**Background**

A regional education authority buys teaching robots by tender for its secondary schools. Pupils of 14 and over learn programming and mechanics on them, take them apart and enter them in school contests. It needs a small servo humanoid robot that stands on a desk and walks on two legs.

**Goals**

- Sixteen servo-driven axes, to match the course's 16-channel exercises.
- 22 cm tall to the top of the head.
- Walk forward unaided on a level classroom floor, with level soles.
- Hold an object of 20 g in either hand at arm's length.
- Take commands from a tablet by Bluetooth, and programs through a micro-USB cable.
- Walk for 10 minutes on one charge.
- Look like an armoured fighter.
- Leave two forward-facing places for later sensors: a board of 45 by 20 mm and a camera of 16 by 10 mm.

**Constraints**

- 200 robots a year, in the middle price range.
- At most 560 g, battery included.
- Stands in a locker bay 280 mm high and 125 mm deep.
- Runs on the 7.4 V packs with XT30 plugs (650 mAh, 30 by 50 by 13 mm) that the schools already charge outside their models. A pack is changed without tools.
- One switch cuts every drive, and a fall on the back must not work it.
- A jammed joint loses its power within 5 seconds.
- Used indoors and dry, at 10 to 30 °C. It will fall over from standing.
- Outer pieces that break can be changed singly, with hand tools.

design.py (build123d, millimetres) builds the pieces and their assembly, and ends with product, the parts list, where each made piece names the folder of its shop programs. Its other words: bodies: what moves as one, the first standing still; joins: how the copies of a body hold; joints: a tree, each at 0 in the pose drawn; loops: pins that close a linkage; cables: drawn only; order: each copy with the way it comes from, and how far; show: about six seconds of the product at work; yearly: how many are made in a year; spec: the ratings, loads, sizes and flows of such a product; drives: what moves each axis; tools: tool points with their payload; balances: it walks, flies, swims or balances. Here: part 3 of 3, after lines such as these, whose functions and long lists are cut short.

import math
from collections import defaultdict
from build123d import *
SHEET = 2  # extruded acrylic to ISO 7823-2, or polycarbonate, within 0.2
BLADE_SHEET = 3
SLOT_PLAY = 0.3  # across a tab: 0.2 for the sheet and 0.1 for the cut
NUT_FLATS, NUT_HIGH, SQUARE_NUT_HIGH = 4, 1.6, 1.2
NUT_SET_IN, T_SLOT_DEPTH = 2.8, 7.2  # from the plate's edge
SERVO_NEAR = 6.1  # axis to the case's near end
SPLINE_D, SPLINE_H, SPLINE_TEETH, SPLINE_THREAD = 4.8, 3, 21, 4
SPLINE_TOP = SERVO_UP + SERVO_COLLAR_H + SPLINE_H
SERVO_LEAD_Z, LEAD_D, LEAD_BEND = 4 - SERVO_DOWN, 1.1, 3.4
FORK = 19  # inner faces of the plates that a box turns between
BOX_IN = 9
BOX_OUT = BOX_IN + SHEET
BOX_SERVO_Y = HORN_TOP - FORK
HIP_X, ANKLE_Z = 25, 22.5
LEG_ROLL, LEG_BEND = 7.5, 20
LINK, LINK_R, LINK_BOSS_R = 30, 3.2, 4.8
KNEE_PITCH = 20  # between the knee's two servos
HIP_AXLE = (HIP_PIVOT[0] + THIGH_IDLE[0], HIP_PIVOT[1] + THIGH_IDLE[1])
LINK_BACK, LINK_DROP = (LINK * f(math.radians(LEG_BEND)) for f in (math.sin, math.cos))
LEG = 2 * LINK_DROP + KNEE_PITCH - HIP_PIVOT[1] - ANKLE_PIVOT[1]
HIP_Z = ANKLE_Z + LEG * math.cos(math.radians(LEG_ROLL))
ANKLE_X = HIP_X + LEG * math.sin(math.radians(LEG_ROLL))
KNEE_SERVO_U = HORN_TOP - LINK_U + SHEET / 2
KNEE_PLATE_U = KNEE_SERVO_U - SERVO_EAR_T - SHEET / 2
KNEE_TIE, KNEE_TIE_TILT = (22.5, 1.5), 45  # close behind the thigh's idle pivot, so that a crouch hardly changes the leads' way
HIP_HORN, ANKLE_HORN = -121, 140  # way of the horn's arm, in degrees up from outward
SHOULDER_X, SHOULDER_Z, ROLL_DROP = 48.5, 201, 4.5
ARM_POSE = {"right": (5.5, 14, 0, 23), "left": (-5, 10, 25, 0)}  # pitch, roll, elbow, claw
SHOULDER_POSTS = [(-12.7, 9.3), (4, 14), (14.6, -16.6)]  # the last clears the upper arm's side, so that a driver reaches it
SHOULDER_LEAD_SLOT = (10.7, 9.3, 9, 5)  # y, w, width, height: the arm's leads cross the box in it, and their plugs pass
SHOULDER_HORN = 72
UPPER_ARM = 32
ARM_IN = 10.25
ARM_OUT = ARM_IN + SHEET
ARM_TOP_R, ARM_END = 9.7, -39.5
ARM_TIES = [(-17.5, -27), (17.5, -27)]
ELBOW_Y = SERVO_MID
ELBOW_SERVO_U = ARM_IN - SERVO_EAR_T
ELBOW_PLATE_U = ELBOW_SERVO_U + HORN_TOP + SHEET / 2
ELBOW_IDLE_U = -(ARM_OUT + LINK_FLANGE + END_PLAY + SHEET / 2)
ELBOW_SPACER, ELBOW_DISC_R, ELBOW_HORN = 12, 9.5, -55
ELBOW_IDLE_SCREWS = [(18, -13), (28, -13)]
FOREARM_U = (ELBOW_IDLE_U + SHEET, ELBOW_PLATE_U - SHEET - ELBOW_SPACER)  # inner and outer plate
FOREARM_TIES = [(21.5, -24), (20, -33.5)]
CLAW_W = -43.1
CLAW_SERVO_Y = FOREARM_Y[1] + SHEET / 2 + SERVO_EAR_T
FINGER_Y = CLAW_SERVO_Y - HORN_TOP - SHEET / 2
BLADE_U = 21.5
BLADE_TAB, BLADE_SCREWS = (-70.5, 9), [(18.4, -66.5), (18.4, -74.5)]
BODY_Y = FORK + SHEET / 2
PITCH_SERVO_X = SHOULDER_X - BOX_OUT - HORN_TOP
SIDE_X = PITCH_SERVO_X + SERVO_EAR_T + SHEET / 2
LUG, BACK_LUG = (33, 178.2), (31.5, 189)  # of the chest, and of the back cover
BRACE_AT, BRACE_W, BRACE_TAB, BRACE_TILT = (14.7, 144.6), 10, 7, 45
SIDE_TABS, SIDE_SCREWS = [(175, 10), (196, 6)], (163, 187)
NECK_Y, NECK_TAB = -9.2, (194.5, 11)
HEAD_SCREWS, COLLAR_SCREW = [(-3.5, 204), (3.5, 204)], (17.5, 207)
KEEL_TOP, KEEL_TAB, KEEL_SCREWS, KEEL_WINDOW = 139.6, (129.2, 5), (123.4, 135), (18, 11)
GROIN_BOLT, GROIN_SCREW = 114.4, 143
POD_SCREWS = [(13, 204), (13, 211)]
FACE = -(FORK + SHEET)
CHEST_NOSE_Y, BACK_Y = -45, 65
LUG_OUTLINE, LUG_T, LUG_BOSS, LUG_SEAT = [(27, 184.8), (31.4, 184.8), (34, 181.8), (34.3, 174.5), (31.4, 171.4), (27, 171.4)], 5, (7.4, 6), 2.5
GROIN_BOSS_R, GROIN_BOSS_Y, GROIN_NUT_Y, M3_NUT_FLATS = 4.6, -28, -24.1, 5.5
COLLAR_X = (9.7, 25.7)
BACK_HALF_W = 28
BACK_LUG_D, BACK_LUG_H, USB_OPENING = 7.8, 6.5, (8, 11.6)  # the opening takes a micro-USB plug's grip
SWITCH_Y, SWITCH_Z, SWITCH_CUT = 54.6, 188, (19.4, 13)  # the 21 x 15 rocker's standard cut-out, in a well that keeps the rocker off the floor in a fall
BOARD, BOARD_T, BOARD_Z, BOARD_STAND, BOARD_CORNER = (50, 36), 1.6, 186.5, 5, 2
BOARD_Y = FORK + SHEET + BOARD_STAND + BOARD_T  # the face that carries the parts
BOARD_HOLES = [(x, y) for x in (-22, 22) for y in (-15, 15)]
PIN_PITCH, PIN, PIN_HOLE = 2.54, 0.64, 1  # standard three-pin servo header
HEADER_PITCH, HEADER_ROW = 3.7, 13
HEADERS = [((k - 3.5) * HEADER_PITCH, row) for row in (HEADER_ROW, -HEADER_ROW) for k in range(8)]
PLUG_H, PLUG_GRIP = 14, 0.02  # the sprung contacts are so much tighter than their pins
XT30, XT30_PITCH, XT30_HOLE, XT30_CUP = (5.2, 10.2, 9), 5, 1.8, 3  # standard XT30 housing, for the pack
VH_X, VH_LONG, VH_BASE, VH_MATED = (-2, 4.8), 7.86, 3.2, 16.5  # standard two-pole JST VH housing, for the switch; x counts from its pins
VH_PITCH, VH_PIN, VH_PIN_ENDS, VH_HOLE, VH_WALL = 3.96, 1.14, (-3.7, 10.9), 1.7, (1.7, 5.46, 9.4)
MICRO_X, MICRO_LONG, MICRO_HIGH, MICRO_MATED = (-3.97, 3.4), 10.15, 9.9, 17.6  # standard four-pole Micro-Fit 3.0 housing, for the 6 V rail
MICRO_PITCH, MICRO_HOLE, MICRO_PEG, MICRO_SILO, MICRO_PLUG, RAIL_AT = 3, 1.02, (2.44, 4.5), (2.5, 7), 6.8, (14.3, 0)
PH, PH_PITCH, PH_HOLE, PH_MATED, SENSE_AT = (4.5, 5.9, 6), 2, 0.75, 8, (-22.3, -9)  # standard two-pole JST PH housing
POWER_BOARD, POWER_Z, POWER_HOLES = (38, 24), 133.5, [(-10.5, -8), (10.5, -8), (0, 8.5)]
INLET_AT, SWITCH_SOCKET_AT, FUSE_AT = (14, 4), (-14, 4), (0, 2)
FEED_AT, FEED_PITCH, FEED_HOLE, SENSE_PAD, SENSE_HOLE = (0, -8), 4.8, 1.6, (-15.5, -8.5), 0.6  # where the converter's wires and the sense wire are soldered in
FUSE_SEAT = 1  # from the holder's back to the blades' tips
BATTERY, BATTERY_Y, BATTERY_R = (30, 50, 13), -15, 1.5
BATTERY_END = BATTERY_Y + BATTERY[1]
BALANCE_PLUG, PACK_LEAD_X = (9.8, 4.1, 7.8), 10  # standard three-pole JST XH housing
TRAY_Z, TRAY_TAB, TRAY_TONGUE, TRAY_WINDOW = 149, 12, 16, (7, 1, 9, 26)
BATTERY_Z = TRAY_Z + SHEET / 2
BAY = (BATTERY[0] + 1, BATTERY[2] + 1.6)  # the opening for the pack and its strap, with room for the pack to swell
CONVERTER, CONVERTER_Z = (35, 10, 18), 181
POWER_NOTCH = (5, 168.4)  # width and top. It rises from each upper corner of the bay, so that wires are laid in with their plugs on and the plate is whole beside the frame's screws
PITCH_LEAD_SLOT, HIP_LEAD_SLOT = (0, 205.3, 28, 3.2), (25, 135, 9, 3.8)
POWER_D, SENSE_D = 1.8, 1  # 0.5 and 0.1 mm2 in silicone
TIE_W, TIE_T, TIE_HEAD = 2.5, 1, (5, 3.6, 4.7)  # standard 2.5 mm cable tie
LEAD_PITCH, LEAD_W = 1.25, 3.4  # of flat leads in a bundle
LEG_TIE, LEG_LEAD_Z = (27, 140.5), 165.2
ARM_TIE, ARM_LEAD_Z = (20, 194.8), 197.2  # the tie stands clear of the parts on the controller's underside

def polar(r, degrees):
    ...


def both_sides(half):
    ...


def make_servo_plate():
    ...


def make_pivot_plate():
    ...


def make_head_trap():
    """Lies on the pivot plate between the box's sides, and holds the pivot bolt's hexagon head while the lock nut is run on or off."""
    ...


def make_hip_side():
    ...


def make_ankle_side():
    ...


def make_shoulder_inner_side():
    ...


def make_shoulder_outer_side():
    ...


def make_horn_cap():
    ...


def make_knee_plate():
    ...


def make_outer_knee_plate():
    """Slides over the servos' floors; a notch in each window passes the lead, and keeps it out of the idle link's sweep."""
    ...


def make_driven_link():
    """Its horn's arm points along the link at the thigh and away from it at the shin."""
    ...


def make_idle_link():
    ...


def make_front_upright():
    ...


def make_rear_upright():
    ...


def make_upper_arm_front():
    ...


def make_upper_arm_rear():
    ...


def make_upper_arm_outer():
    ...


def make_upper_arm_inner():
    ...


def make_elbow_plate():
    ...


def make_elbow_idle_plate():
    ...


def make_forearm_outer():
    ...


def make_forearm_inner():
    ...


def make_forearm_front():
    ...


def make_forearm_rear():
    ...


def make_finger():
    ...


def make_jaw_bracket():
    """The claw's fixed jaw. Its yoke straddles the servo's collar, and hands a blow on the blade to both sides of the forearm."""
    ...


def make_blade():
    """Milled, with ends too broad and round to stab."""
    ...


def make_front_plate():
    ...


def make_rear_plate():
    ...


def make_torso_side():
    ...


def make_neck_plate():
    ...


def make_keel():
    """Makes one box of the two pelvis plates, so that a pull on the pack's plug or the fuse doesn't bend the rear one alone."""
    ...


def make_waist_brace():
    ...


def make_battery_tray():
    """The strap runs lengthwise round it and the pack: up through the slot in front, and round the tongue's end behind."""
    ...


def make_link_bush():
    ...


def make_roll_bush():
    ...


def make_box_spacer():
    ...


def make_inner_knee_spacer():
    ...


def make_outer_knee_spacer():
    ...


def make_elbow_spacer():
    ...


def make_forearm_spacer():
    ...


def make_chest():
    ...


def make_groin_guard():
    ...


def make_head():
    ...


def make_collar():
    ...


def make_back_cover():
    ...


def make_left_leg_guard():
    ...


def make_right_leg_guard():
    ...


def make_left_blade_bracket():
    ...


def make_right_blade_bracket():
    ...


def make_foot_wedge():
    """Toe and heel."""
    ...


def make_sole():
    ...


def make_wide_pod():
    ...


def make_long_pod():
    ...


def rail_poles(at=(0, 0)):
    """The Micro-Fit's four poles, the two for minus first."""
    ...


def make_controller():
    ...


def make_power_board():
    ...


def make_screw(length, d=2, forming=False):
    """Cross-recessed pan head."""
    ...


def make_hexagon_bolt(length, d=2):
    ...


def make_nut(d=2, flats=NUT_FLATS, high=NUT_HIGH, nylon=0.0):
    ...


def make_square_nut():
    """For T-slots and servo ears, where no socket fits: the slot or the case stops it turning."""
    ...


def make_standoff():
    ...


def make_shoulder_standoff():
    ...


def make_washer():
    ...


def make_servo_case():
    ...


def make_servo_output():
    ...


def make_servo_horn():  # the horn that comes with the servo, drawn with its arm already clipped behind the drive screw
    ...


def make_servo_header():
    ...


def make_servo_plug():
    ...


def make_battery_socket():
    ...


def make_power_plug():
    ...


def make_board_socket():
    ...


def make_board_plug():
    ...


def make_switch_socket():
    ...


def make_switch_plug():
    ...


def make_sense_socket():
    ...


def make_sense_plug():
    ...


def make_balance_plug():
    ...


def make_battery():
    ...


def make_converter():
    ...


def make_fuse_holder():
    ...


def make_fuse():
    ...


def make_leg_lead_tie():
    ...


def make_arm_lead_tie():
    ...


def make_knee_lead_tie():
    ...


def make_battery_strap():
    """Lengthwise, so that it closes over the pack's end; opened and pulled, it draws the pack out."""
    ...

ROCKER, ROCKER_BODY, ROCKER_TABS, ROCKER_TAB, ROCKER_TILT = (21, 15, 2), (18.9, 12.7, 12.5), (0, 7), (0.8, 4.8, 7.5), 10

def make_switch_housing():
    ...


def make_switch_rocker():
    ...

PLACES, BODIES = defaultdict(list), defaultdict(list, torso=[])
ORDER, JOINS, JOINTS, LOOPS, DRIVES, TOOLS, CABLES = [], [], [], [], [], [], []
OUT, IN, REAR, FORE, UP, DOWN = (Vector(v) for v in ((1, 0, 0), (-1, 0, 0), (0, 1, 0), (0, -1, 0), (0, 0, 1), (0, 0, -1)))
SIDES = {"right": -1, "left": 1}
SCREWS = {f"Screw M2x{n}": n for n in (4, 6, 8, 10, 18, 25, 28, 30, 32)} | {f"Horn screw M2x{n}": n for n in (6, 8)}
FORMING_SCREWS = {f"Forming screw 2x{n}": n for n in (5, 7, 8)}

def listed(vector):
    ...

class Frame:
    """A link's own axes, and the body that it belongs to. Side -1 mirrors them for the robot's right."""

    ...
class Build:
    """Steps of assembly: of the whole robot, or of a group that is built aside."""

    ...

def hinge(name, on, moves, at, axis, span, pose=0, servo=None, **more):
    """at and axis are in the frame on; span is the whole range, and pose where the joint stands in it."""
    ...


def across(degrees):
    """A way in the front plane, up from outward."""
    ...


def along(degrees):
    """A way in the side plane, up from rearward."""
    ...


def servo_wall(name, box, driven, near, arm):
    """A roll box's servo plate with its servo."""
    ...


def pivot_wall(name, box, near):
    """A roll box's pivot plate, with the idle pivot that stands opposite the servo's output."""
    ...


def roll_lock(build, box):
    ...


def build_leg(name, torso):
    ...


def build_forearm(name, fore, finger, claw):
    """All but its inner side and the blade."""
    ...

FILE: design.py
def build_arm(name, torso):
    pitch, roll, elbow, claw = ARM_POSE[name]
    shoulder = torso.then(Pos(SHOULDER_X, 0, SHOULDER_Z) * Rot(-pitch, 0, 0) * Pos(0, 0, -ROLL_DROP), f"{name} shoulder")
    upper = shoulder.then(Rot(0, -roll, 0), f"{name} upper arm")
    fore = upper.then(Pos(0, ELBOW_Y, -UPPER_ARM) * Rot(-elbow, 0, 0), f"{name} forearm")
    finger = fore.then(Pos(0, 0, CLAW_W) * Rot(0, claw, 0), f"{name} finger")
    elbow_axis = Vector(0, ELBOW_Y, -UPPER_ARM)

    # The shoulder box's two cross plates hang in the upper arm's fork; its sides close round them on the robot.
    arm, outer, inner = Build(f"{name} arm"), Build(f"{name} elbow servo"), Build(f"{name} arm side")
    front, roll_servo = servo_wall(shoulder.body, shoulder, upper, UP, across(SHOULDER_HORN + roll))
    arm.take(front)
    arm.put(upper.plate("Upper arm front", FORE * BODY_Y, OUT, UP), upper.way(FORE))
    arm.horn_screws(upper, FORE * FORK, FORE, across(SHOULDER_HORN))
    outer.put(upper.plate("Upper arm outer", OUT * (ARM_IN + SHEET / 2), REAR, UP))
    elbow_servo = outer.servo(upper, fore, elbow_axis + OUT * ELBOW_SERVO_U, OUT, FORE, along(ELBOW_HORN - elbow))
    arm.take(outer, upper.way(OUT), 25)
    rear = pivot_wall(shoulder.body, shoulder, UP)
    rear.put(upper.plate("Upper arm rear", REAR * BODY_Y, OUT, UP), upper.way(REAR))
    roll_lock(rear, shoulder)
    arm.take(rear, upper.way(IN), 28)
    forearm, claw_servo = build_forearm(name, fore, finger, claw)
    arm.take(forearm, upper.way(OUT), 50)
    arm.horn_screws(fore, OUT * (ELBOW_PLATE_U - SHEET / 2), OUT, along(ELBOW_HORN))

    # The inner sides of upper arm and forearm are hinged together on the bench, and close both boxes at once.
    inner_u, outer_u = FOREARM_U
    inner.put(upper.plate("Upper arm inner", IN * (ARM_IN + SHEET / 2), REAR, UP))
    inner.screw(upper, "Screw M2x10", [elbow_axis + IN * ARM_IN], OUT)
    inner.bush(upper, [elbow_axis + IN * ARM_OUT], IN)
    inner.put(fore.plate("Elbow idle plate", OUT * ELBOW_IDLE_U, REAR, UP), fore.way(IN))
    inner.lock(upper, elbow_axis + IN * ARM_OUT, IN)
    inner.put(fore.plate("Forearm inner", OUT * inner_u, REAR, UP), fore.way(OUT))
    inner.bolt(fore, 6, [(inner_u + SHEET / 2, *at) for at in ELBOW_IDLE_SCREWS], OUT, 2 * SHEET)
    arm.take(inner, upper.way(IN), 14)
    arm.bolt(upper, 28, [(ARM_OUT, *at) for at in ARM_TIES], OUT, 2 * ARM_OUT)
    arm.bolt(fore, 28, [(outer_u + SHEET / 2, *at) for at in FOREARM_TIES], OUT, outer_u - inner_u + SHEET)
    arm.put(fore.plate("Blade", OUT * (BLADE_U + BLADE_SHEET / 2), REAR, UP, BLADE_SHEET), fore.way(OUT))
    arm.screw(fore, "Forming screw 2x8", [(BLADE_U + BLADE_SHEET, *at) for at in BLADE_SCREWS], OUT)

    side = Build(f"{name} torso side")
    side.put(torso.plate("Torso side", OUT * SIDE_X, REAR, UP))
    side.put(Frame(torso.body).part("Wide pod" if name == "right" else "Long pod"), torso.way(OUT), 20)
    side.bolt(torso, 6, [(SIDE_X + 1.5 * SHEET, *at) for at in POD_SCREWS], OUT, 2 * SHEET)
    pitch_servo = side.servo(torso, shoulder, (PITCH_SERVO_X, 0, SHOULDER_Z), OUT, UP, along(90 - pitch))

    hinge(f"{name} shoulder pitch", torso, shoulder, (SHOULDER_X - BOX_OUT, 0, SHOULDER_Z), IN, (-90, 90), pitch, pitch_servo)
    hinge(f"{name} shoulder roll", shoulder, upper, (0, 0, 0), FORE, (0, 100), roll, roll_servo, after={f"{name} shoulder pitch": 90 - pitch})  # beside the body the controller stops the arm at 10 degrees, short of pelvis and chest
    hinge(f"{name} elbow", upper, fore, elbow_axis, IN, (0, 100), elbow, elbow_servo)
    hinge(f"{name} claw", fore, finger, (0, FINGER_Y, CLAW_W), REAR, (0, 45), claw, claw_servo, after={f"{name} shoulder roll": 20})  # it opens clear of the knee
    return arm, side, shoulder, upper, fore


def build_board(piece, z, parts):
    """A board on the rear plate's standoffs, and the plugs that go into its sockets. parts: socket, place, plug and the plug's height above the board."""
    build = Build(piece.lower())
    face = Frame("torso", at=Location(Plane((0, BOARD_Y, z), IN, REAR)))
    board = build.put(face.part(piece, DOWN * BOARD_T))
    sockets = [face.part(socket, (*at, 0)) for socket, at, _, _ in parts]
    plugs = [face.part(plug, (*at, high)) for _, at, plug, high in parts]
    build.put(sockets, REAR)
    JOINS.extend([socket, board, "solder"] for socket in sockets)
    JOINS.extend([*pair, "press"] for pair in zip(plugs, sockets))  # they sit in sprung contacts and pull out by hand
    return build, plugs


def build_robot():
    robot, torso = Build(), Frame("torso")
    halves = {name: Frame("torso", side) for name, side in SIDES.items()}
    arms = {name: build_arm(name, half) for name, half in halves.items()}
    legs = {name: build_leg(name, half) for name, half in halves.items()}
    controller, plugs = build_board("Controller", BOARD_Z, [*[("Servo header", at, "Servo plug", PIN_PITCH) for at in HEADERS],
                                                            ("Board socket", RAIL_AT, "Board plug", 0), ("Sense socket", SENSE_AT, "Sense plug", 0)])
    power, (pack_plug, switch_plug, fuse) = build_board("Power board", POWER_Z, [
        ("Battery socket", INLET_AT, "Power plug", XT30[2]), ("Switch socket", SWITCH_SOCKET_AT, "Switch plug", 0), ("Fuse holder", FUSE_AT, "Fuse", FUSE_SEAT)])
    board_posts, power_posts = ([(x, z + up) for x, up in places] for z, places in ((BOARD_Z, BOARD_HOLES), (POWER_Z, POWER_HOLES)))
    cover_posts, back = both_sides([BACK_LUG]), FORK + SHEET
    at_y = lambda y, places: [(x, y, z) for x, z in places]

    def t_screws(build, half, x, heights, end):
        """Each nut is slid into its T-slot from the side, and held there until its screw has it."""
        for z in heights:
            build.put(half.part("Square nut M2", (x, end.Y * (FORK - NUT_SET_IN), z), -end, OUT), half.way(OUT), 6)
            build.screw(half, "Screw M2x8", [(x, end.Y * back, z)], end)

    def frame_screws(end):
        for half in halves.values():
            t_screws(robot, half, SIDE_X, SIDE_SCREWS, end)

    # Neck plate and sides are pushed together in a nest, and stay there until the rear plate is screwed on.
    robot.put(torso.plate("Neck plate", REAR * NECK_Y, OUT, UP))
    robot.put([torso.part("Head")] + [torso.part("Collar", (s * sum(COLLAR_X) / 2, 0, 0)) for s in (-1, 1)], FORE, 25)
    robot.screw(torso, "Forming screw 2x8", at_y(NECK_Y + SHEET / 2, HEAD_SCREWS + both_sides([COLLAR_SCREW])), REAR)
    for name, half in halves.items():
        robot.take(arms[name][1], half.way(OUT), 25)

    spine = Build("rear")
    rear = spine.put(torso.plate("Rear plate", REAR * BODY_Y, OUT, UP))
    spine.screw(torso, "Screw M2x4", at_y(FORK, board_posts + power_posts + cover_posts), FORE)
    spine.nut(torso, at_y(back, board_posts + power_posts + cover_posts), REAR, "Standoff", UP)
    tray = spine.put(torso.plate("Battery tray", UP * TRAY_Z, OUT, REAR), FORE, 20)
    braces = [half.plate("Waist brace", (BRACE_AT[0], 0, BRACE_AT[1]), across(BRACE_TILT), REAR) for half in halves.values()]
    spine.put(braces, FORE, 6)
    converter = spine.put(torso.part("Converter", (0, FORK - CONVERTER[1] / 2, CONVERTER_Z)), FORE)
    JOINS.extend([piece, rear, "glue"] for piece in (tray, *braces, converter))  # tray and braces are set square in epoxy; the converter peels off its adhesive pad
    robot.take(spine, REAR, 45)
    frame_screws(REAR)
    for leg, hip, *_ in legs.values():
        robot.take(leg, FORE, 60)
        roll_lock(robot, hip)

    front = Build("front")
    front.put(torso.plate("Front plate", FORE * BODY_Y, OUT, UP))
    front.put(torso.plate("Keel", (0, 0, 0), REAR, UP), REAR, 6)
    t_screws(front, torso, 0, KEEL_SCREWS, FORE)
    front.put(torso.part("Groin guard"), FORE)
    front.put(torso.part("Nut M3", (0, GROIN_NUT_Y, GROIN_BOLT), FORE, UP), FORE, 6)
    front.put(torso.part("Screw M3x8", (0, -FORK, GROIN_BOLT), REAR), REAR, 9)
    front.screw(torso, "Forming screw 2x7", [(0, -FORK, GROIN_SCREW)], REAR)
    robot.take(front, FORE, 50)
    frame_screws(FORE)
    t_screws(robot, torso, 0, KEEL_SCREWS, REAR)
    robot.take(power, REAR, 20)
    robot.screw(torso, "Screw M2x4", at_y(BOARD_Y, power_posts), REAR)
    robot.put(fuse, REAR, 10)
    for half in halves.values():
        robot.horn_screws(half, (HIP_X, -FORK, HIP_Z), FORE, across(HIP_HORN))
    robot.put(torso.part("Chest"), FORE, 30)
    robot.bolt(torso, 8, at_y(FACE - LUG_SEAT, both_sides([LUG])), FORE, LUG_SEAT + SHEET)

    for arm, _, shoulder, *_ in arms.values():
        inner, posts = Build(f"{shoulder.body} inner side"), [Vector(0, *at) for at in SHOULDER_POSTS]
        inner.put(shoulder.plate("Shoulder inner side", IN * (BOX_IN + SHEET / 2), REAR, UP))
        inner.screw(shoulder, "Screw M2x6", [at + IN * BOX_OUT for at in posts], IN)
        inner.nut(shoulder, [at + IN * BOX_IN for at in posts], OUT, "Shoulder standoff")
        robot.take(inner, shoulder.way(OUT), 14)
        robot.horn_screws(shoulder, (-BOX_OUT, 0, ROLL_DROP), OUT, UP, cap=False)
        robot.take(arm, shoulder.way(OUT), 50)
        robot.put(shoulder.plate("Shoulder outer side", OUT * (BOX_IN + SHEET / 2), REAR, UP), shoulder.way(OUT), SHEET + SLOT_PLAY, [shoulder.way((0, -8, 40))])
        robot.screw(shoulder, "Screw M2x6", [at + OUT * BOX_OUT for at in posts], OUT)

    tie_y = FORK + (SHEET + LEAD_W) / 2
    for half in halves.values():
        ties = [half.part("Leg lead tie", (LEG_TIE[0], tie_y, LEG_TIE[1]), UP, OUT * half.side), half.part("Arm lead tie", (ARM_TIE[0], tie_y, ARM_TIE[1]), OUT, UP * half.side)]
        robot.steps.append({"put": ties, "in_place": "tied"})
        JOINS.extend([tie, rear, "tie"] for tie in ties)
    robot.take(controller, REAR, 20)
    robot.screw(torso, "Screw M2x4", at_y(BOARD_Y, board_posts), REAR)
    robot.put(plugs, REAR, 10)
    cover = Build("back cover")
    shell = cover.put(torso.part("Back cover"))
    switch = torso.then(Location(Plane((0, SWITCH_Y, SWITCH_Z), IN, REAR)))
    rocker = switch.then(Pos(0, 0, ROCKER[2] / 2) * Rot(0, ROCKER_TILT, 0), "rocker")
    housing = cover.put([switch.part("Main switch"), rocker.part("Switch rocker")], REAR, 32)
    JOINS.append([housing, shell, "snap"])
    hinge("main switch", switch, rocker, (0, 0, ROCKER[2] / 2), FORE, (0, 2 * ROCKER_TILT), holds_by=[housing, "Switch rocker-1"])
    robot.take(cover, REAR, 45)
    robot.screw(torso, "Screw M2x4", at_y(back + BACK_LUG_H, cover_posts), REAR)
    robot.put(switch_plug, REAR, 10)

    middle = Vector(0, BATTERY_Y + BATTERY[1] / 2, BATTERY_Z + BATTERY[2] / 2)
    battery = robot.put([torso.part("Battery", middle), torso.part("Balance plug", (PACK_LEAD_X, BATTERY_END + BALANCE_PLUG[1] / 2, BATTERY_Z))], REAR, 55)
    strap = torso.part("Battery strap", middle + DOWN * SHEET / 2)
    robot.steps.append({"put": [strap], "in_place": "wound"})
    JOINS.extend([[strap, battery, "tie"], [strap, tray, "tie"]])
    robot.put(pack_plug, REAR, 10)
    ORDER.extend(robot.steps)
    return halves, arms, legs


HALVES, ARMS, LEGS = build_robot()

# Supply
#   7.4 V, 15 A at most: two-cell pack -> power board (XT30 J1, 7.5 A fuse F1, JST VH J2) -> main switch -> J3 -> converter. Walking draws about 2.7 A.
#     The switch is the stop: it cuts every drive. The pack comes out to be charged through its XT30 and balance plug. Its plug fits J1 only, ahead of the fuse.
#   6 V, 10 A (16 A peak): converter -> two pairs of wires -> controller (Micro-Fit J17) -> inner planes -> for each limb a resettable fuse (F1 to F4), a shunt and a switch (Q1 to Q4) -> J1 to J16.
#     The fuse is against a chafed lead. The shunt's monitor (U5 to U8) tells U1 the limb's current, and the switch is open unless U1 holds it closed.
#     A jammed servo draws 1 A without pause; a sound limb draws under 0.6 A at rest, and falls under it in every step.
#     So U1 switches off a limb that stays above 0.8 A for 3 s, in which a stalled servo warms by 2 K. A claw that closes on something is first eased back to 0.3 A.
#   3.3 V, 0.1 A: regulator U2 -> microcontroller U1 with its clock X1, radio U3, USB bridge U4 (socket J19, with TVS array U9 on its data lines) and the pods' sensor sockets J20 and J21, which stay empty.
#   Pack voltage: 22 kilohms on the power board -> J4 -> sense wire -> controller J18. At 7 V the controller warns by radio and sits the robot down.
# Each servo holds its own driver and potentiometer, and has no brake. Plus is its plug's middle pin, so a reversed plug does no harm.
#   J1 to J4 left claw, elbow, shoulder roll and pitch; J5 to J8 right shoulder pitch and roll, elbow and claw;
#   J9 to J12 left hip, thigh, shin and ankle; J13 to J16 right ankle, shin, thigh and hip.
# The switch's two wires are soldered into the eyes of its tabs, under sleeves, and come off with the cover at their plug.

def cable(d, finish, *stations):
    """Each station is a frame, a point in it and the way that the cable runs there."""
    CABLES.append({"d": d, "finish": finish, "through": [[f.body, listed(f.point(at)), listed(f.way(way).normalized())] for f, at, way in stations]})


def lead(*stations):
    cable(LEAD_D, "#c8551e plastic", *stations)


LEAD_Y = BOX_SERVO_Y - SERVO_LEAD_Z
PLUG_Y = BOARD_Y + PIN_PITCH + PLUG_H

def wire_leg(torso, hip, knee, ankle):
    """The knee's two leads turn inboard through the outer plate's notches, ahead of the idle links, and are tied to the knee plate with the ankle's.
    All three rise between the links, behind their axles, pass the tie on the rear plate, and go round the battery's way out to the lower row of plugs."""
    lane = lambda k: LEG_TIE[0] + (k - 1.5) * LEAD_PITCH
    tie_u, tie_y, over = KNEE_PLATE_U + (SHEET + LEAD_W) / 2, FORK + SHEET + LEAD_W / 2, LEG_LEAD_Z

    def to_plug(k):
        x, y, z = (3.5 - k) * HEADER_PITCH, PLUG_Y + 2.2 + k * LEAD_PITCH, BOARD_Z - HEADER_ROW
        return [(torso, (lane(k), tie_y, LEG_TIE[1] - TIE_W / 2), UP), (torso, (lane(k), tie_y, LEG_TIE[1] + TIE_W), UP), (torso, (lane(k), 40, over), REAR), (torso, (lane(0) - 6, y, over), IN),
                (torso, (x + 4, y, over), IN), (torso, (x, PLUG_Y + 3.6 + k / 2, z - 4), UP), (torso, (x, PLUG_Y, z), FORE)]

    def turned_inboard(w):
        u, y = KNEE_SERVO_U - SERVO_LEAD_Z, SERVO_NEAR + LEAD_BEND
        return [(knee, (u, SERVO_NEAR, w), REAR), (knee, (u - LEAD_BEND, y, w), IN), (knee, (BOX_IN, y, w), IN), (knee, (BOX_IN - LEAD_BEND, y + LEAD_BEND, w), (-0.3, 1, 0))]

    def up_the_thigh(k):
        u, way = 1 + 1.8 * k, along(KNEE_TIE_TILT)
        tied = Vector(tie_u, *KNEE_TIE) + along(KNEE_TIE_TILT - 90) * (k - 2) * LEAD_PITCH
        return [(knee, tied - way * TIE_W / 2, way), (knee, tied + way * TIE_W / 2, way), (hip, (u, HIP_AXLE[0] + 6, HIP_AXLE[1] - 5), (0, 0.6, 1)),
                (hip, (u + 2, 27, -12), (0.2, -0.1, 1)), (torso, (lane(k) + 3.5, 25, 131), (-0.4, -0.2, 1))] + to_plug(k)

    lead((hip, (0, LEAD_Y, SERVO_NEAR), UP), (hip, (0.6, 12, 12), REAR), (torso, (lane(0), FORK + 0.2, HIP_LEAD_SLOT[1] + 0.6), REAR), *to_plug(0))
    lead(*turned_inboard(0), *up_the_thigh(1))
    lead(*turned_inboard(-KNEE_PITCH), (knee, (tie_u + 1.5, 19.6, -13), (-0.15, 0, 1)), (knee, (tie_u, 19.6, -5), UP), *up_the_thigh(2))
    lead((ankle, (0, LEAD_Y, -SERVO_NEAR), DOWN), (ankle, (3.8, LEAD_Y, -10.2), OUT), (ankle, (7.6, LEAD_Y, -SERVO_NEAR), UP), (ankle, (7.6, LEAD_Y, 16), UP),
         (ankle, (5.5, 13, 25), (-0.3, 1, 0.6)), (knee, (tie_u, 23, -13), (0, -0.4, 1)), (knee, (tie_u, 21.2, -5), UP), *up_the_thigh(3))


def wire_arm(torso, shoulder, upper, fore):
    """Close under the elbow's axis, up inside the upper arm, in a bow outside the shoulder and through its box, so that nothing lies between arm and pod.
    Then in a loop behind the shoulder, through the tie, and over the board's edge to the upper row of plugs."""
    (tie_x, tie_z), tie_y = ARM_TIE, FORK + SHEET + LEAD_W / 2
    row, over = BOARD_Z + HEADER_ROW, PITCH_LEAD_SLOT[1] + 0.45
    slot_y, slot_w = SHOULDER_LEAD_SLOT[:2]

    def to_plug(k):
        x = (k + 0.5) * HEADER_PITCH
        return [(torso, (x + 3.4, PLUG_Y, over), REAR), (torso, (x + 1.7, PLUG_Y + 3.6, (row + over) / 2), (-0.55, 0, -1)), (torso, (x, PLUG_Y, row), FORE)]

    def behind_the_shoulder(k):
        step, rise, gap = (k - 2) * LEAD_PITCH, 3.4 + 2.8 * k, 33.3
        z, tied = ARM_LEAD_Z + step, tie_z + step
        return [(shoulder, (-BOX_OUT, slot_y, slot_w - step), IN), (torso, (gap, 20, ARM_LEAD_Z + 9.4 - step), REAR), (torso, (gap, 32.7 - step, ARM_LEAD_Z + 4.7), DOWN), (torso, (gap, 28, z), FORE),
                (torso, (BACK_HALF_W, tie_y, z), IN), (torso, (tie_x + 0.8, tie_y, tied), IN), (torso, (rise + 5.4, tie_y, tied), IN), (torso, (rise, tie_y, 202), UP), (torso, (rise, tie_y + 3.8, over), REAR), *to_plug(k)]

    def up_the_arm(k, u):
        step = (k - 2) * LEAD_PITCH
        return [(upper, (u, 9, ARM_END), REAR), (upper, (u, 14.5, -32), UP), (upper, (u, 9, -24.6), FORE), (upper, (3, 3 - step, -22.4), (1, 0, 0.25)), (upper, (13, 3 - step, -18.5), (0.7, 0, 1)),
                (shoulder, (BOX_OUT, slot_y, slot_w - step), IN), *behind_the_shoulder(k)]

    lead((torso, (PITCH_SERVO_X + SERVO_LEAD_Z, 0, SHOULDER_Z + SERVO_NEAR), UP), (torso, (10, 4.5, 211.4), (-0.2, 1, 0)), (torso, (4, FORK - 1, over), REAR), *to_plug(0))
    lead((shoulder, (0, LEAD_Y, SERVO_NEAR), UP), (shoulder, (-4.6, LEAD_Y + 0.8, slot_w + LEAD_PITCH), (-1, 0.3, 0)), *behind_the_shoulder(1))
    u = ELBOW_SERVO_U + SERVO_LEAD_Z
    lead((upper, (u, ELBOW_Y - SERVO_NEAR, -UPPER_ARM), FORE), (upper, (u, -15.6, -35.8), DOWN), (upper, (u, -11.4, ARM_END), REAR), *up_the_arm(2, u))
    y, w, u = CLAW_SERVO_Y - SERVO_LEAD_Z, CLAW_W - SERVO_NEAR, u + 1.5
    lead((fore, (0, y, w), DOWN), (fore, (0, y + 4, w - 4.4), REAR), (fore, (0, y + 8, w), UP), (fore, (0, y + 6, -29), (0, -0.2, 1)), (fore, (-1, 40, -18.5), FORE),
         (fore, (u, 9, -18), FORE), (upper, (u, ELBOW_Y - 4, -44.5), UP), (upper, (u, ELBOW_Y + 1, ARM_END), REAR), *up_the_arm(3, u))


def wire_supply(torso):
    plus, minus = "red plastic", "black plastic"
    cups, under = BOARD_Y + 2 * XT30[2], BOARD_Y - BOARD_T - POWER_D / 2
    pack_z, tab_z = BATTERY_Z + BATTERY[2] / 2, SWITCH_Z - ROCKER_TAB[1] / 2
    notch_x, notch_z, step = (BAY[0] - POWER_NOTCH[0]) / 2, POWER_NOTCH[1] - 2.3, POWER_D / 2 + 0.1

    def wire(finish, *stations, d=POWER_D):
        cable(d, finish, *[(torso, at, way) for at, way in stations])

    def from_converter(s, column, layer):
        """Round under the converter's end, over the pack and out through the notch, where the wires lie in two columns and two layers."""
        end, y, z = CONVERTER[0] / 2, FORK - CONVERTER[1] / 2 + (1.1 * column + 2.2 * layer) * step, notch_z + layer * step
        return [((s * end, y, CONVERTER_Z), OUT * s), ((s * (end + 5.6), y - 3.5, CONVERTER_Z - 6.5), (0, -0.4, -1)), ((s * (end + 1.5), y - 4.5, z + 1), (-s, 0.3, -0.3)),
                ((s * (notch_x + column * step), BODY_Y, z), REAR)]

    for finish, k, tab in ((plus, 1, ROCKER_TABS[0]), (minus, -1, ROCKER_TABS[1])):
        pole = k * XT30_PITCH / 2
        x, z = -INLET_AT[0], POWER_Z + INLET_AT[1] + pole  # pack to power board
        wire(finish, ((-PACK_LEAD_X, BATTERY_END, pack_z - pole), REAR), ((x + 2, cups + 6.5 - pole / 2, 147), DOWN), ((x, cups, z), FORE))
        x, z, y = -SWITCH_SOCKET_AT[0], POWER_Z + SWITCH_SOCKET_AT[1] + k * VH_PITCH / 2, 38 - 1.3 * k  # power board to switch and back
        wire(plus, ((x, BOARD_Y + VH_MATED, z), REAR), ((x + 3.5, cups + 6.5 - pole / 2, 147), (0.2, 0, 1)), ((18.5, y + 1, 166), UP), ((18, y, 174), UP), ((12, y, 179.6), IN),
             ((6 - tab, y, 179.6), IN), ((-tab, y, tab_z), UP))
        x, lane = FEED_AT[0] + k * FEED_PITCH / 2, 19.9 + 1.3 * k  # converter to the power board's back
        wire(finish, *from_converter(1, k, k), ((lane - 1.5, 29.5 + k, 163.6 + k), (0.7, 0.2, -0.8)), ((lane, under + 1, 152), (0, -0.3, -1)), ((lane, under - 0.4, 139), DOWN),
             ((11, under, 130.4 - k), IN), ((x, under, POWER_Z + FEED_AT[1]), (-0.7, 0, -1)))
    for x, up in rail_poles():  # converter to controller
        column, layer = (1 if v > 0 else -1 for v in (x, -up))
        lane, top, z = -17.6 - column * step, BOARD_Y + MICRO_MATED, BOARD_Z + RAIL_AT[1]
        wire(plus if column > 0 else minus, *from_converter(-1, column, layer), ((lane, 33, notch_z + 1 + layer * step), (-0.2, 1, 0.3)), ((lane, 45 - layer * step, 173 + layer * step), (0, 1, 0.8)),
             ((lane + 0.8, top + 6.4 - layer * step, z - 6.5), (0.2, 0, 1)), ((-RAIL_AT[0] - x, top, z + up), FORE))
    x, z = -SENSE_AT[0], BOARD_Z + SENSE_AT[1] - PH_PITCH / 2
    wire("yellow plastic", ((-SENSE_PAD[0], BOARD_Y, POWER_Z + SENSE_PAD[1]), REAR), ((19, 32, 131), (0.3, 0, 1)), ((x + 0.8, 29, 152), UP), ((x + 0.4, 36, 168), (0, 0.7, 1)),
         ((x, BOARD_Y + PH_MATED + 3.6, z - 3.6), UP), ((x, BOARD_Y + PH_MATED, z), FORE), d=SENSE_D)
    wire("white plastic", ((PACK_LEAD_X, BATTERY_END, pack_z + 5), REAR), ((PACK_LEAD_X, BATTERY_END + BALANCE_PLUG[1] - 0.6, BATTERY_Z + BALANCE_PLUG[2]), DOWN), d=LEAD_D)


for limb in SIDES:
    wire_leg(HALVES[limb], *LEGS[limb][1:])
    wire_arm(HALVES[limb], *ARMS[limb][2:])
wire_supply(HALVES["left"])


def copies(piece, shape):
    return [at * shape for at in PLACES[piece]]


if __name__ == "__main__":
    assembly = Compound(children=[
        *copies("Servo plate", make_servo_plate()),  # Servo plate
        *copies("Pivot plate", make_pivot_plate()),  # Pivot plate
        *copies("Head trap", make_head_trap()),  # Head trap
        *copies("Hip side", make_hip_side()),  # Hip side
        *copies("Ankle side", make_ankle_side()),  # Ankle side
        *copies("Shoulder inner side", make_shoulder_inner_side()),  # Shoulder inner side
        *copies("Shoulder outer side", make_shoulder_outer_side()),  # Shoulder outer side
        *copies("Horn cap", make_horn_cap()),  # Horn cap
        *copies("Knee plate", make_knee_plate()),  # Knee plate
        *copies("Outer knee plate", make_outer_knee_plate()),  # Outer knee plate
        *copies("Driven link", make_driven_link()),  # Driven link
        *copies("Idle link", make_idle_link()),  # Idle link
        *copies("Front upright", make_front_upright()),  # Front upright
        *copies("Rear upright", make_rear_upright()),  # Rear upright
        *copies("Upper arm front", make_upper_arm_front()),  # Upper arm front
        *copies("Upper arm rear", make_upper_arm_rear()),  # Upper arm rear
        *copies("Upper arm outer", make_upper_arm_outer()),  # Upper arm outer
        *copies("Upper arm inner", make_upper_arm_inner()),  # Upper arm inner
        *copies("Elbow plate", make_elbow_plate()),  # Elbow plate
        *copies("Elbow idle plate", make_elbow_idle_plate()),  # Elbow idle plate
        *copies("Forearm outer", make_forearm_outer()),  # Forearm outer
        *copies("Forearm inner", make_forearm_inner()),  # Forearm inner
        *copies("Forearm front", make_forearm_front()),  # Forearm front
        *copies("Forearm rear", make_forearm_rear()),  # Forearm rear
        *copies("Finger", make_finger()),  # Finger
        *copies("Jaw bracket", make_jaw_bracket()),  # Jaw bracket
        *copies("Blade", make_blade()),  # Blade
        *copies("Front plate", make_front_plate()),  # Front plate
        *copies("Rear plate", make_rear_plate()),  # Rear plate
        *copies("Torso side", make_torso_side()),  # Torso side
        *copies("Neck plate", make_neck_plate()),  # Neck plate
        *copies("Keel", make_keel()),  # Keel
        *copies("Waist brace", make_waist_brace()),  # Waist brace
        *copies("Battery tray", make_battery_tray()),  # Battery tray
        *copies("Link bush", make_link_bush()),  # Link bush
        *copies("Roll bush", make_roll_bush()),  # Roll bush
        *copies("Box spacer", make_box_spacer()),  # Box spacer
        *copies("Inner knee spacer", make_inner_knee_spacer()),  # Inner knee spacer
        *copies("Outer knee spacer", make_outer_knee_spacer()),  # Outer knee spacer
        *copies("Elbow spacer", make_elbow_spacer()),  # Elbow spacer
        *copies("Forearm spacer", make_forearm_spacer()),  # Forearm spacer
        *copies("Chest", make_chest()),  # Chest
        *copies("Groin guard", make_groin_guard()),  # Groin guard
        *copies("Head", make_head()),  # Head
        *copies("Collar", make_collar()),  # Collar
        *copies("Back cover", make_back_cover()),  # Back cover
        *copies("Left leg guard", make_left_leg_guard()),  # Left leg guard
        *copies("Right leg guard", make_right_leg_guard()),  # Right leg guard
        *copies("Foot wedge", make_foot_wedge()),  # Foot wedge
        *copies("Sole", make_sole()),  # Sole
        *copies("Left blade bracket", make_left_blade_bracket()),  # Left blade bracket
        *copies("Right blade bracket", make_right_blade_bracket()),  # Right blade bracket
        *copies("Wide pod", make_wide_pod()),  # Wide pod
        *copies("Long pod", make_long_pod()),  # Long pod
        *copies("Controller", make_controller()),  # Controller
        *copies("Power board", make_power_board()),  # Power board
        *copies("Servo output", make_servo_output()),  # Servo output
        *copies("Servo horn", make_servo_horn()),  # Servo horn
        *copies("Servo header", make_servo_header()),  # Servo header
        *copies("Servo plug", make_servo_plug()),  # Servo plug
        *copies("Board socket", make_board_socket()),  # Board socket
        *copies("Board plug", make_board_plug()),  # Board plug
        *copies("Battery socket", make_battery_socket()),  # Battery socket
        *copies("Power plug", make_power_plug()),  # Power plug
        *copies("Switch socket", make_switch_socket()),  # Switch socket
        *copies("Switch plug", make_switch_plug()),  # Switch plug
        *copies("Sense socket", make_sense_socket()),  # Sense socket
        *copies("Sense plug", make_sense_plug()),  # Sense plug
        *copies("Battery", make_battery()),  # Battery
        *copies("Balance plug", make_balance_plug()),  # Balance plug
        *copies("Battery strap", make_battery_strap()),  # Battery strap
        *copies("Converter", make_converter()),  # Converter
        *copies("Fuse holder", make_fuse_holder()),  # Fuse holder
        *copies("Fuse", make_fuse()),  # Fuse
        *copies("Leg lead tie", make_leg_lead_tie()),  # Leg lead tie
        *copies("Arm lead tie", make_arm_lead_tie()),  # Arm lead tie
        *copies("Knee lead tie", make_knee_lead_tie()),  # Knee lead tie
        *copies("Standoff", make_standoff()),  # Standoff
        *copies("Shoulder standoff", make_shoulder_standoff()),  # Shoulder standoff
        *copies("Switch rocker", make_switch_rocker()),  # Switch rocker
        *copies("Servo", make_servo_case()),  # Servo
        *copies("Main switch", make_switch_housing()),  # Main switch
        *copies("Square nut M2", make_square_nut()),  # Square nut M2
        *copies("Screw M2x4", make_screw(4)),  # Screw M2x4
        *copies("Screw M2x6", make_screw(6)),  # Screw M2x6
        *copies("Screw M2x8", make_screw(8)),  # Screw M2x8
        *copies("Screw M2x10", make_screw(10)),  # Screw M2x10
        *copies("Screw M2x18", make_screw(18)),  # Screw M2x18
        *copies("Screw M2x25", make_screw(25)),  # Screw M2x25
        *copies("Screw M2x28", make_screw(28)),  # Screw M2x28
        *copies("Screw M2x30", make_screw(30)),  # Screw M2x30
        *copies("Screw M2x32", make_screw(32)),  # Screw M2x32
        *copies("Hexagon bolt M2x12", make_hexagon_bolt(12)),  # Hexagon bolt M2x12
        *copies("Horn screw M2x6", make_screw(6)),  # Horn screw M2x6
        *copies("Horn screw M2x8", make_screw(8)),  # Horn screw M2x8
        *copies("Forming screw 2x5", make_screw(5, forming=True)),  # Forming screw 2x5
        *copies("Forming screw 2x7", make_screw(7, forming=True)),  # Forming screw 2x7
        *copies("Forming screw 2x8", make_screw(8, forming=True)),  # Forming screw 2x8
        *copies("Screw M3x8", make_screw(8, 3)),  # Screw M3x8
        *copies("Nut M2", make_nut()),  # Nut M2
        *copies("Nut M3", make_nut(3, M3_NUT_FLATS, 2.4)),  # Nut M3
        *copies("Lock nut M2", make_nut(nylon=0.6)),  # Lock nut M2
        *copies("Washer M2", make_washer()),  # Washer M2
    ])

PLATES = ["Servo plate", "Pivot plate", "Head trap", "Hip side", "Ankle side", "Shoulder inner side", "Shoulder outer side", "Horn cap", "Knee plate", "Outer knee plate", "Driven link", "Idle link",
          "Front upright", "Rear upright", "Upper arm front", "Upper arm rear", "Upper arm outer", "Upper arm inner", "Elbow plate", "Elbow idle plate", "Forearm outer",
          "Forearm inner", "Forearm front", "Forearm rear", "Finger", "Jaw bracket", "Neck plate", "Keel"]
MILLED = ["Blade", "Front plate", "Rear plate", "Torso side", "Waist brace", "Battery tray"]  # nothing beside the pack may splinter, nor may the blades
ARMOUR = ["Chest", "Groin guard", "Head", "Collar", "Back cover", "Left leg guard", "Right leg guard", "Foot wedge", "Sole"]
SERVO = "hobby servo micro 13 g, metal gears, 0.18 N m at 4.8 V, 0.22 N m at 6 V"
PACK = "lithium polymer battery 2S 7.4 V 650 mAh 25C, with 15 A protection board, thermistor and JST XH balance lead"
MAIN_SWITCH = "snap-in rocker switch KCD1, on-off, 10 A"
BLACK, RED = "#2b2b2d plastic", "#e8262b plastic"


def made(names, material, finish):
    return {name: {"folder": name.lower().replace(" ", "_"), "material": material, "finish": finish} for name in names}


def bought(name, material, finish, grams, **more):
    return {"bought": name, "material": material, "finish": finish, "grams": grams} | more


def m2_thread(male, end, start=0):
    return [{"male": male, "d": 2, "pitch": 0.4, "from": [0, 0, start], "to": [0, 0, end]}]


def stance(**angles):
    """A move of the show. Each word is a joint of both sides, with one angle or (right, left), counted from the straight robot."""
    move = {}
    for word, value in angles.items():
        for name, angle in zip(SIDES, value if isinstance(value, tuple) else (value, value)):
            pitch, roll, elbow, claw = ARM_POSE[name]
            pose = {"shoulder_pitch": pitch, "shoulder_roll": roll, "elbow": elbow, "claw": claw, "hip_roll": LEG_ROLL, "ankle_roll": LEG_ROLL, "thigh": LEG_BEND, "shin": LEG_BEND}
            move[f"{name} {word.replace('_', ' ')}"] = angle - pose[word]
    return move


# The gait has no tilt sensor to help it, so it is statically stable: the weight moves with both feet down, and a foot is lifted only while the weight stands over the other.
TRACK, PACE, FOOT_LIFT = 60, 14, 11  # between the feet's middles, from one footfall to the next, and clear of the floor
SINK, LEAN, INSIDE = 8, 5, 9  # on one foot the pelvis is so much lower than at rest, leans so many degrees outward, and stands so far inside that foot's middle
SHIFT_TIME, SWING_TIME = 0.4, 0.25  # for each half of the move


def on_feet(feet, over, sink, lean=0, **arms):
    """A move that puts the pelvis over that place on the floor (x, forward) and each foot at its own (x, forward, up), with both soles level."""
    hip_x, hip_z = polar(HIP_X, lean)
    legs = []
    for name, s in SIDES.items():
        x, forward, up = feet[name]
        out, ahead, drop = s * (x - over[0]) - hip_x, forward - over[1], HIP_Z - sink - s * hip_z - ANKLE_Z - up
        roll, span = math.degrees(math.atan2(out, drop)), math.hypot(out, drop) - LEG + 2 * LINK_DROP
        bend, swing = math.degrees(math.acos(math.hypot(span, ahead) / (2 * LINK))), math.degrees(math.atan2(ahead, span))
        legs.append([round(angle, 1) for angle in (roll + s * lean, bend + swing, bend - swing, roll)])
    hip_roll, thigh, shin, ankle_roll = zip(*legs)
    return stance(hip_roll=hip_roll, thigh=thigh, shin=shin, ankle_roll=ankle_roll, **arms)


def show():
    feet = {name: (s * ANKLE_X, 0, 0) for name, s in SIDES.items()}
    between = lambda a, b, share=0.5: [p + share * (q - p) for p, q in zip(a, b)]
    moves = [(on_feet(feet, (0, 0), SINK, shoulder_pitch=35, shoulder_roll=30, elbow=75, claw=40), 0.7)]
    for swinging, standing, x, forward in (("right", "left", ANKLE_X - TRACK, PACE), ("left", "right", ANKLE_X, 2 * PACE), ("right", "left", -ANKLE_X, 2 * PACE)):
        s, landing = SIDES[standing], (x, forward, 0)
        body = (feet[standing][0] - s * INSIDE, feet[standing][1]), SINK, s * LEAN
        on_the_way = between(body[0], between(*feet.values()), 0.25) if len(moves) == 1 else between(*feet.values())
        moves.append((on_feet(feet, on_the_way, SINK - 1, shoulder_pitch=10, shoulder_roll=50, elbow=30, claw=0), SHIFT_TIME))
        moves.append((on_feet(feet, *body, shoulder_pitch=(-10, 30)[::s], shoulder_roll=(20, 85)[::s], elbow=(45, 5)[::s]), SHIFT_TIME))  # the spread arm relieves the hip
        for place in ((x, between(feet[swinging], landing)[1], FOOT_LIFT), landing):  # the foot finds its track as it rises, so that it doesn't land moving sideways
            feet[swinging] = place
            moves.append((on_feet(feet, *body), SWING_TIME))
    middle = between(*feet.values())
    moves.append((on_feet(feet, between(body[0], middle, 0.25), SINK - 1, shoulder_pitch=10, shoulder_roll=70, elbow=30), SHIFT_TIME))
    moves.append((on_feet(feet, middle, SINK - 2, shoulder_pitch=0, shoulder_roll=95, elbow=35, claw=45), SHIFT_TIME))
    moves.append(({drive["joint"]: 0 for drive in DRIVES}, 0.9))
    return [{"move": move, "seconds": seconds} for move, seconds in moves]


product = {
    "name": "Apollo 16-servo biped robot",
    "yearly": 200,
    "pieces": {
        **made(PLATES, "acrylic", BLACK),
        **made(MILLED, "polycarbonate", BLACK),
        **made(ARMOUR, "PLA", RED),
        **made(["Wide pod", "Long pod", "Left blade bracket", "Right blade bracket"], "PLA", BLACK),
        **made(["Link bush", "Roll bush"], "brass C360", "brass"),
        **made(["Box spacer", "Inner knee spacer", "Outer knee spacer", "Elbow spacer", "Forearm spacer"], "acetal (POM)", BLACK),
        **made(["Controller", "Power board"], "FR4", "green plastic"),
        "Servo": bought(SERVO, "pa6, glass-filled", "black plastic", 12.7),
        "Servo output": bought(SERVO, "brass", "brass", 0.69, threads=m2_thread(False, SPLINE_TOP - SPLINE_THREAD, SPLINE_TOP)),
        "Servo horn": bought("micro servo horn, 21 teeth, one arm", "pom", "black plastic", 0.25),
        "Servo header": bought("pin header 1x3, 2.54 mm pitch, straight", "brass", "black plastic", 0.18),
        "Servo plug": bought("servo lead plug, JR type, 3 poles, 2.54 mm pitch, 3 A", "pa66", "black plastic", 0.5),
        "Board socket": bought("Micro-Fit 3.0 header, 2 x 2 poles, upright, for circuit boards, 8.5 A a pole", "pa66", "black plastic", 0.9),
        "Board plug": bought("Micro-Fit 3.0 plug with latch, 2 x 2 poles, 8.5 A a pole", "pa66", "black plastic", 0.9),
        "Battery socket": bought("XT30 connector, male, for circuit boards, 15 A", "pa66", "black plastic", 1),
        "Power plug": bought("XT30 plug, female, 15 A", "pa66", "black plastic", 1),
        "Switch socket": bought("JST VH header, 2 poles, upright, for circuit boards, 10 A", "pa66", "white plastic", 0.6),
        "Switch plug": bought("JST VH plug with latch, 2 poles, 10 A", "pa66", "white plastic", 0.8),
        "Sense socket": bought("JST PH header, 2 poles, for circuit boards", "pa66", "white plastic", 0.1),
        "Sense plug": bought("JST PH plug, 2 poles", "pa66", "white plastic", 0.1),
        "Battery": bought(PACK, "lithium polymer", "black plastic", 40),
        "Balance plug": bought(PACK, "pa66", "white plastic", 0.3),
        "Battery strap": bought("hook-and-loop strap 8 x 170", "fabric", "black fabric", 1, flexible=True),
        "Converter": bought("step-down converter module (BEC) 6 V 10 A, 16 A peak", "FR4", "black plastic", 15),
        "Fuse holder": bought("fuse holder for a mini blade fuse, for circuit boards, 20 A", "pa66", "black plastic", 1.2),
        "Fuse": bought("mini blade fuse 7.5 A", "pa66", "brown plastic", 0.6),
        **{name: bought("cable tie 2.5 x 100, nylon, 80 N", "pa66", "black plastic", 0.1, flexible=True) for name in ("Leg lead tie", "Arm lead tie", "Knee lead tie")},
        "Main switch": bought(MAIN_SWITCH, "pa66", "black plastic", 3),
        "Switch rocker": bought(MAIN_SWITCH, "pa66", "black plastic", 1),
        "Standoff": bought("hexagon standoff M2 x 5, tapped through, aluminium", "aluminium", "black anodised aluminium", 0.15, threads=m2_thread(False, BOARD_STAND)),
        "Shoulder standoff": bought("hexagon standoff M2 x 18, female-female, aluminium", "aluminium", "black anodised aluminium", 0.55,
                                    threads=m2_thread(False, 6) + m2_thread(False, 2 * BOX_IN - 6, 2 * BOX_IN)),
        "Square nut M2": bought("square nut DIN 562, M2", "steel", "blackened steel", 0.12, threads=m2_thread(False, SQUARE_NUT_HIGH)),
        **{name: {"bought": f"ISO7045 M2x{n}", "finish": "zinc steel" if name.startswith("Horn") else "blackened steel"} for name, n in SCREWS.items() if n <= 20},
        **{name: bought(f"pan head screw DIN 7985, M2 x {n}, cross recess", "steel", "blackened steel", round(0.11 + 0.02 * n, 2), threads=m2_thread(True, -n)) for name, n in SCREWS.items() if n > 20},
        **{name: {"bought": f"TAPPING 2x{n}", "finish": "blackened steel"} for name, n in FORMING_SCREWS.items()},
        **{name: {"bought": size, "finish": "blackened steel"} for name, size in {
            "Screw M3x8": "ISO7045 M3x8", "Hexagon bolt M2x12": "ISO4017 M2x12", "Nut M2": "ISO4032 M2", "Nut M3": "ISO4032 M3", "Lock nut M2": "ISO10511 M2", "Washer M2": "ISO7089 M2"}.items()},
    },
    "bodies": dict(BODIES),
    "joins": JOINS,
    "joints": JOINTS,
    "loops": LOOPS,
    "drives": DRIVES,
    "tools": TOOLS,
    "balances": True,
    "cables": CABLES,
    "order": ORDER,
    "show": show(),
    "spec": {"grams": 560, "size": [None, BACK_Y - CHEST_NOSE_Y, None], "volts": 7.4},
}
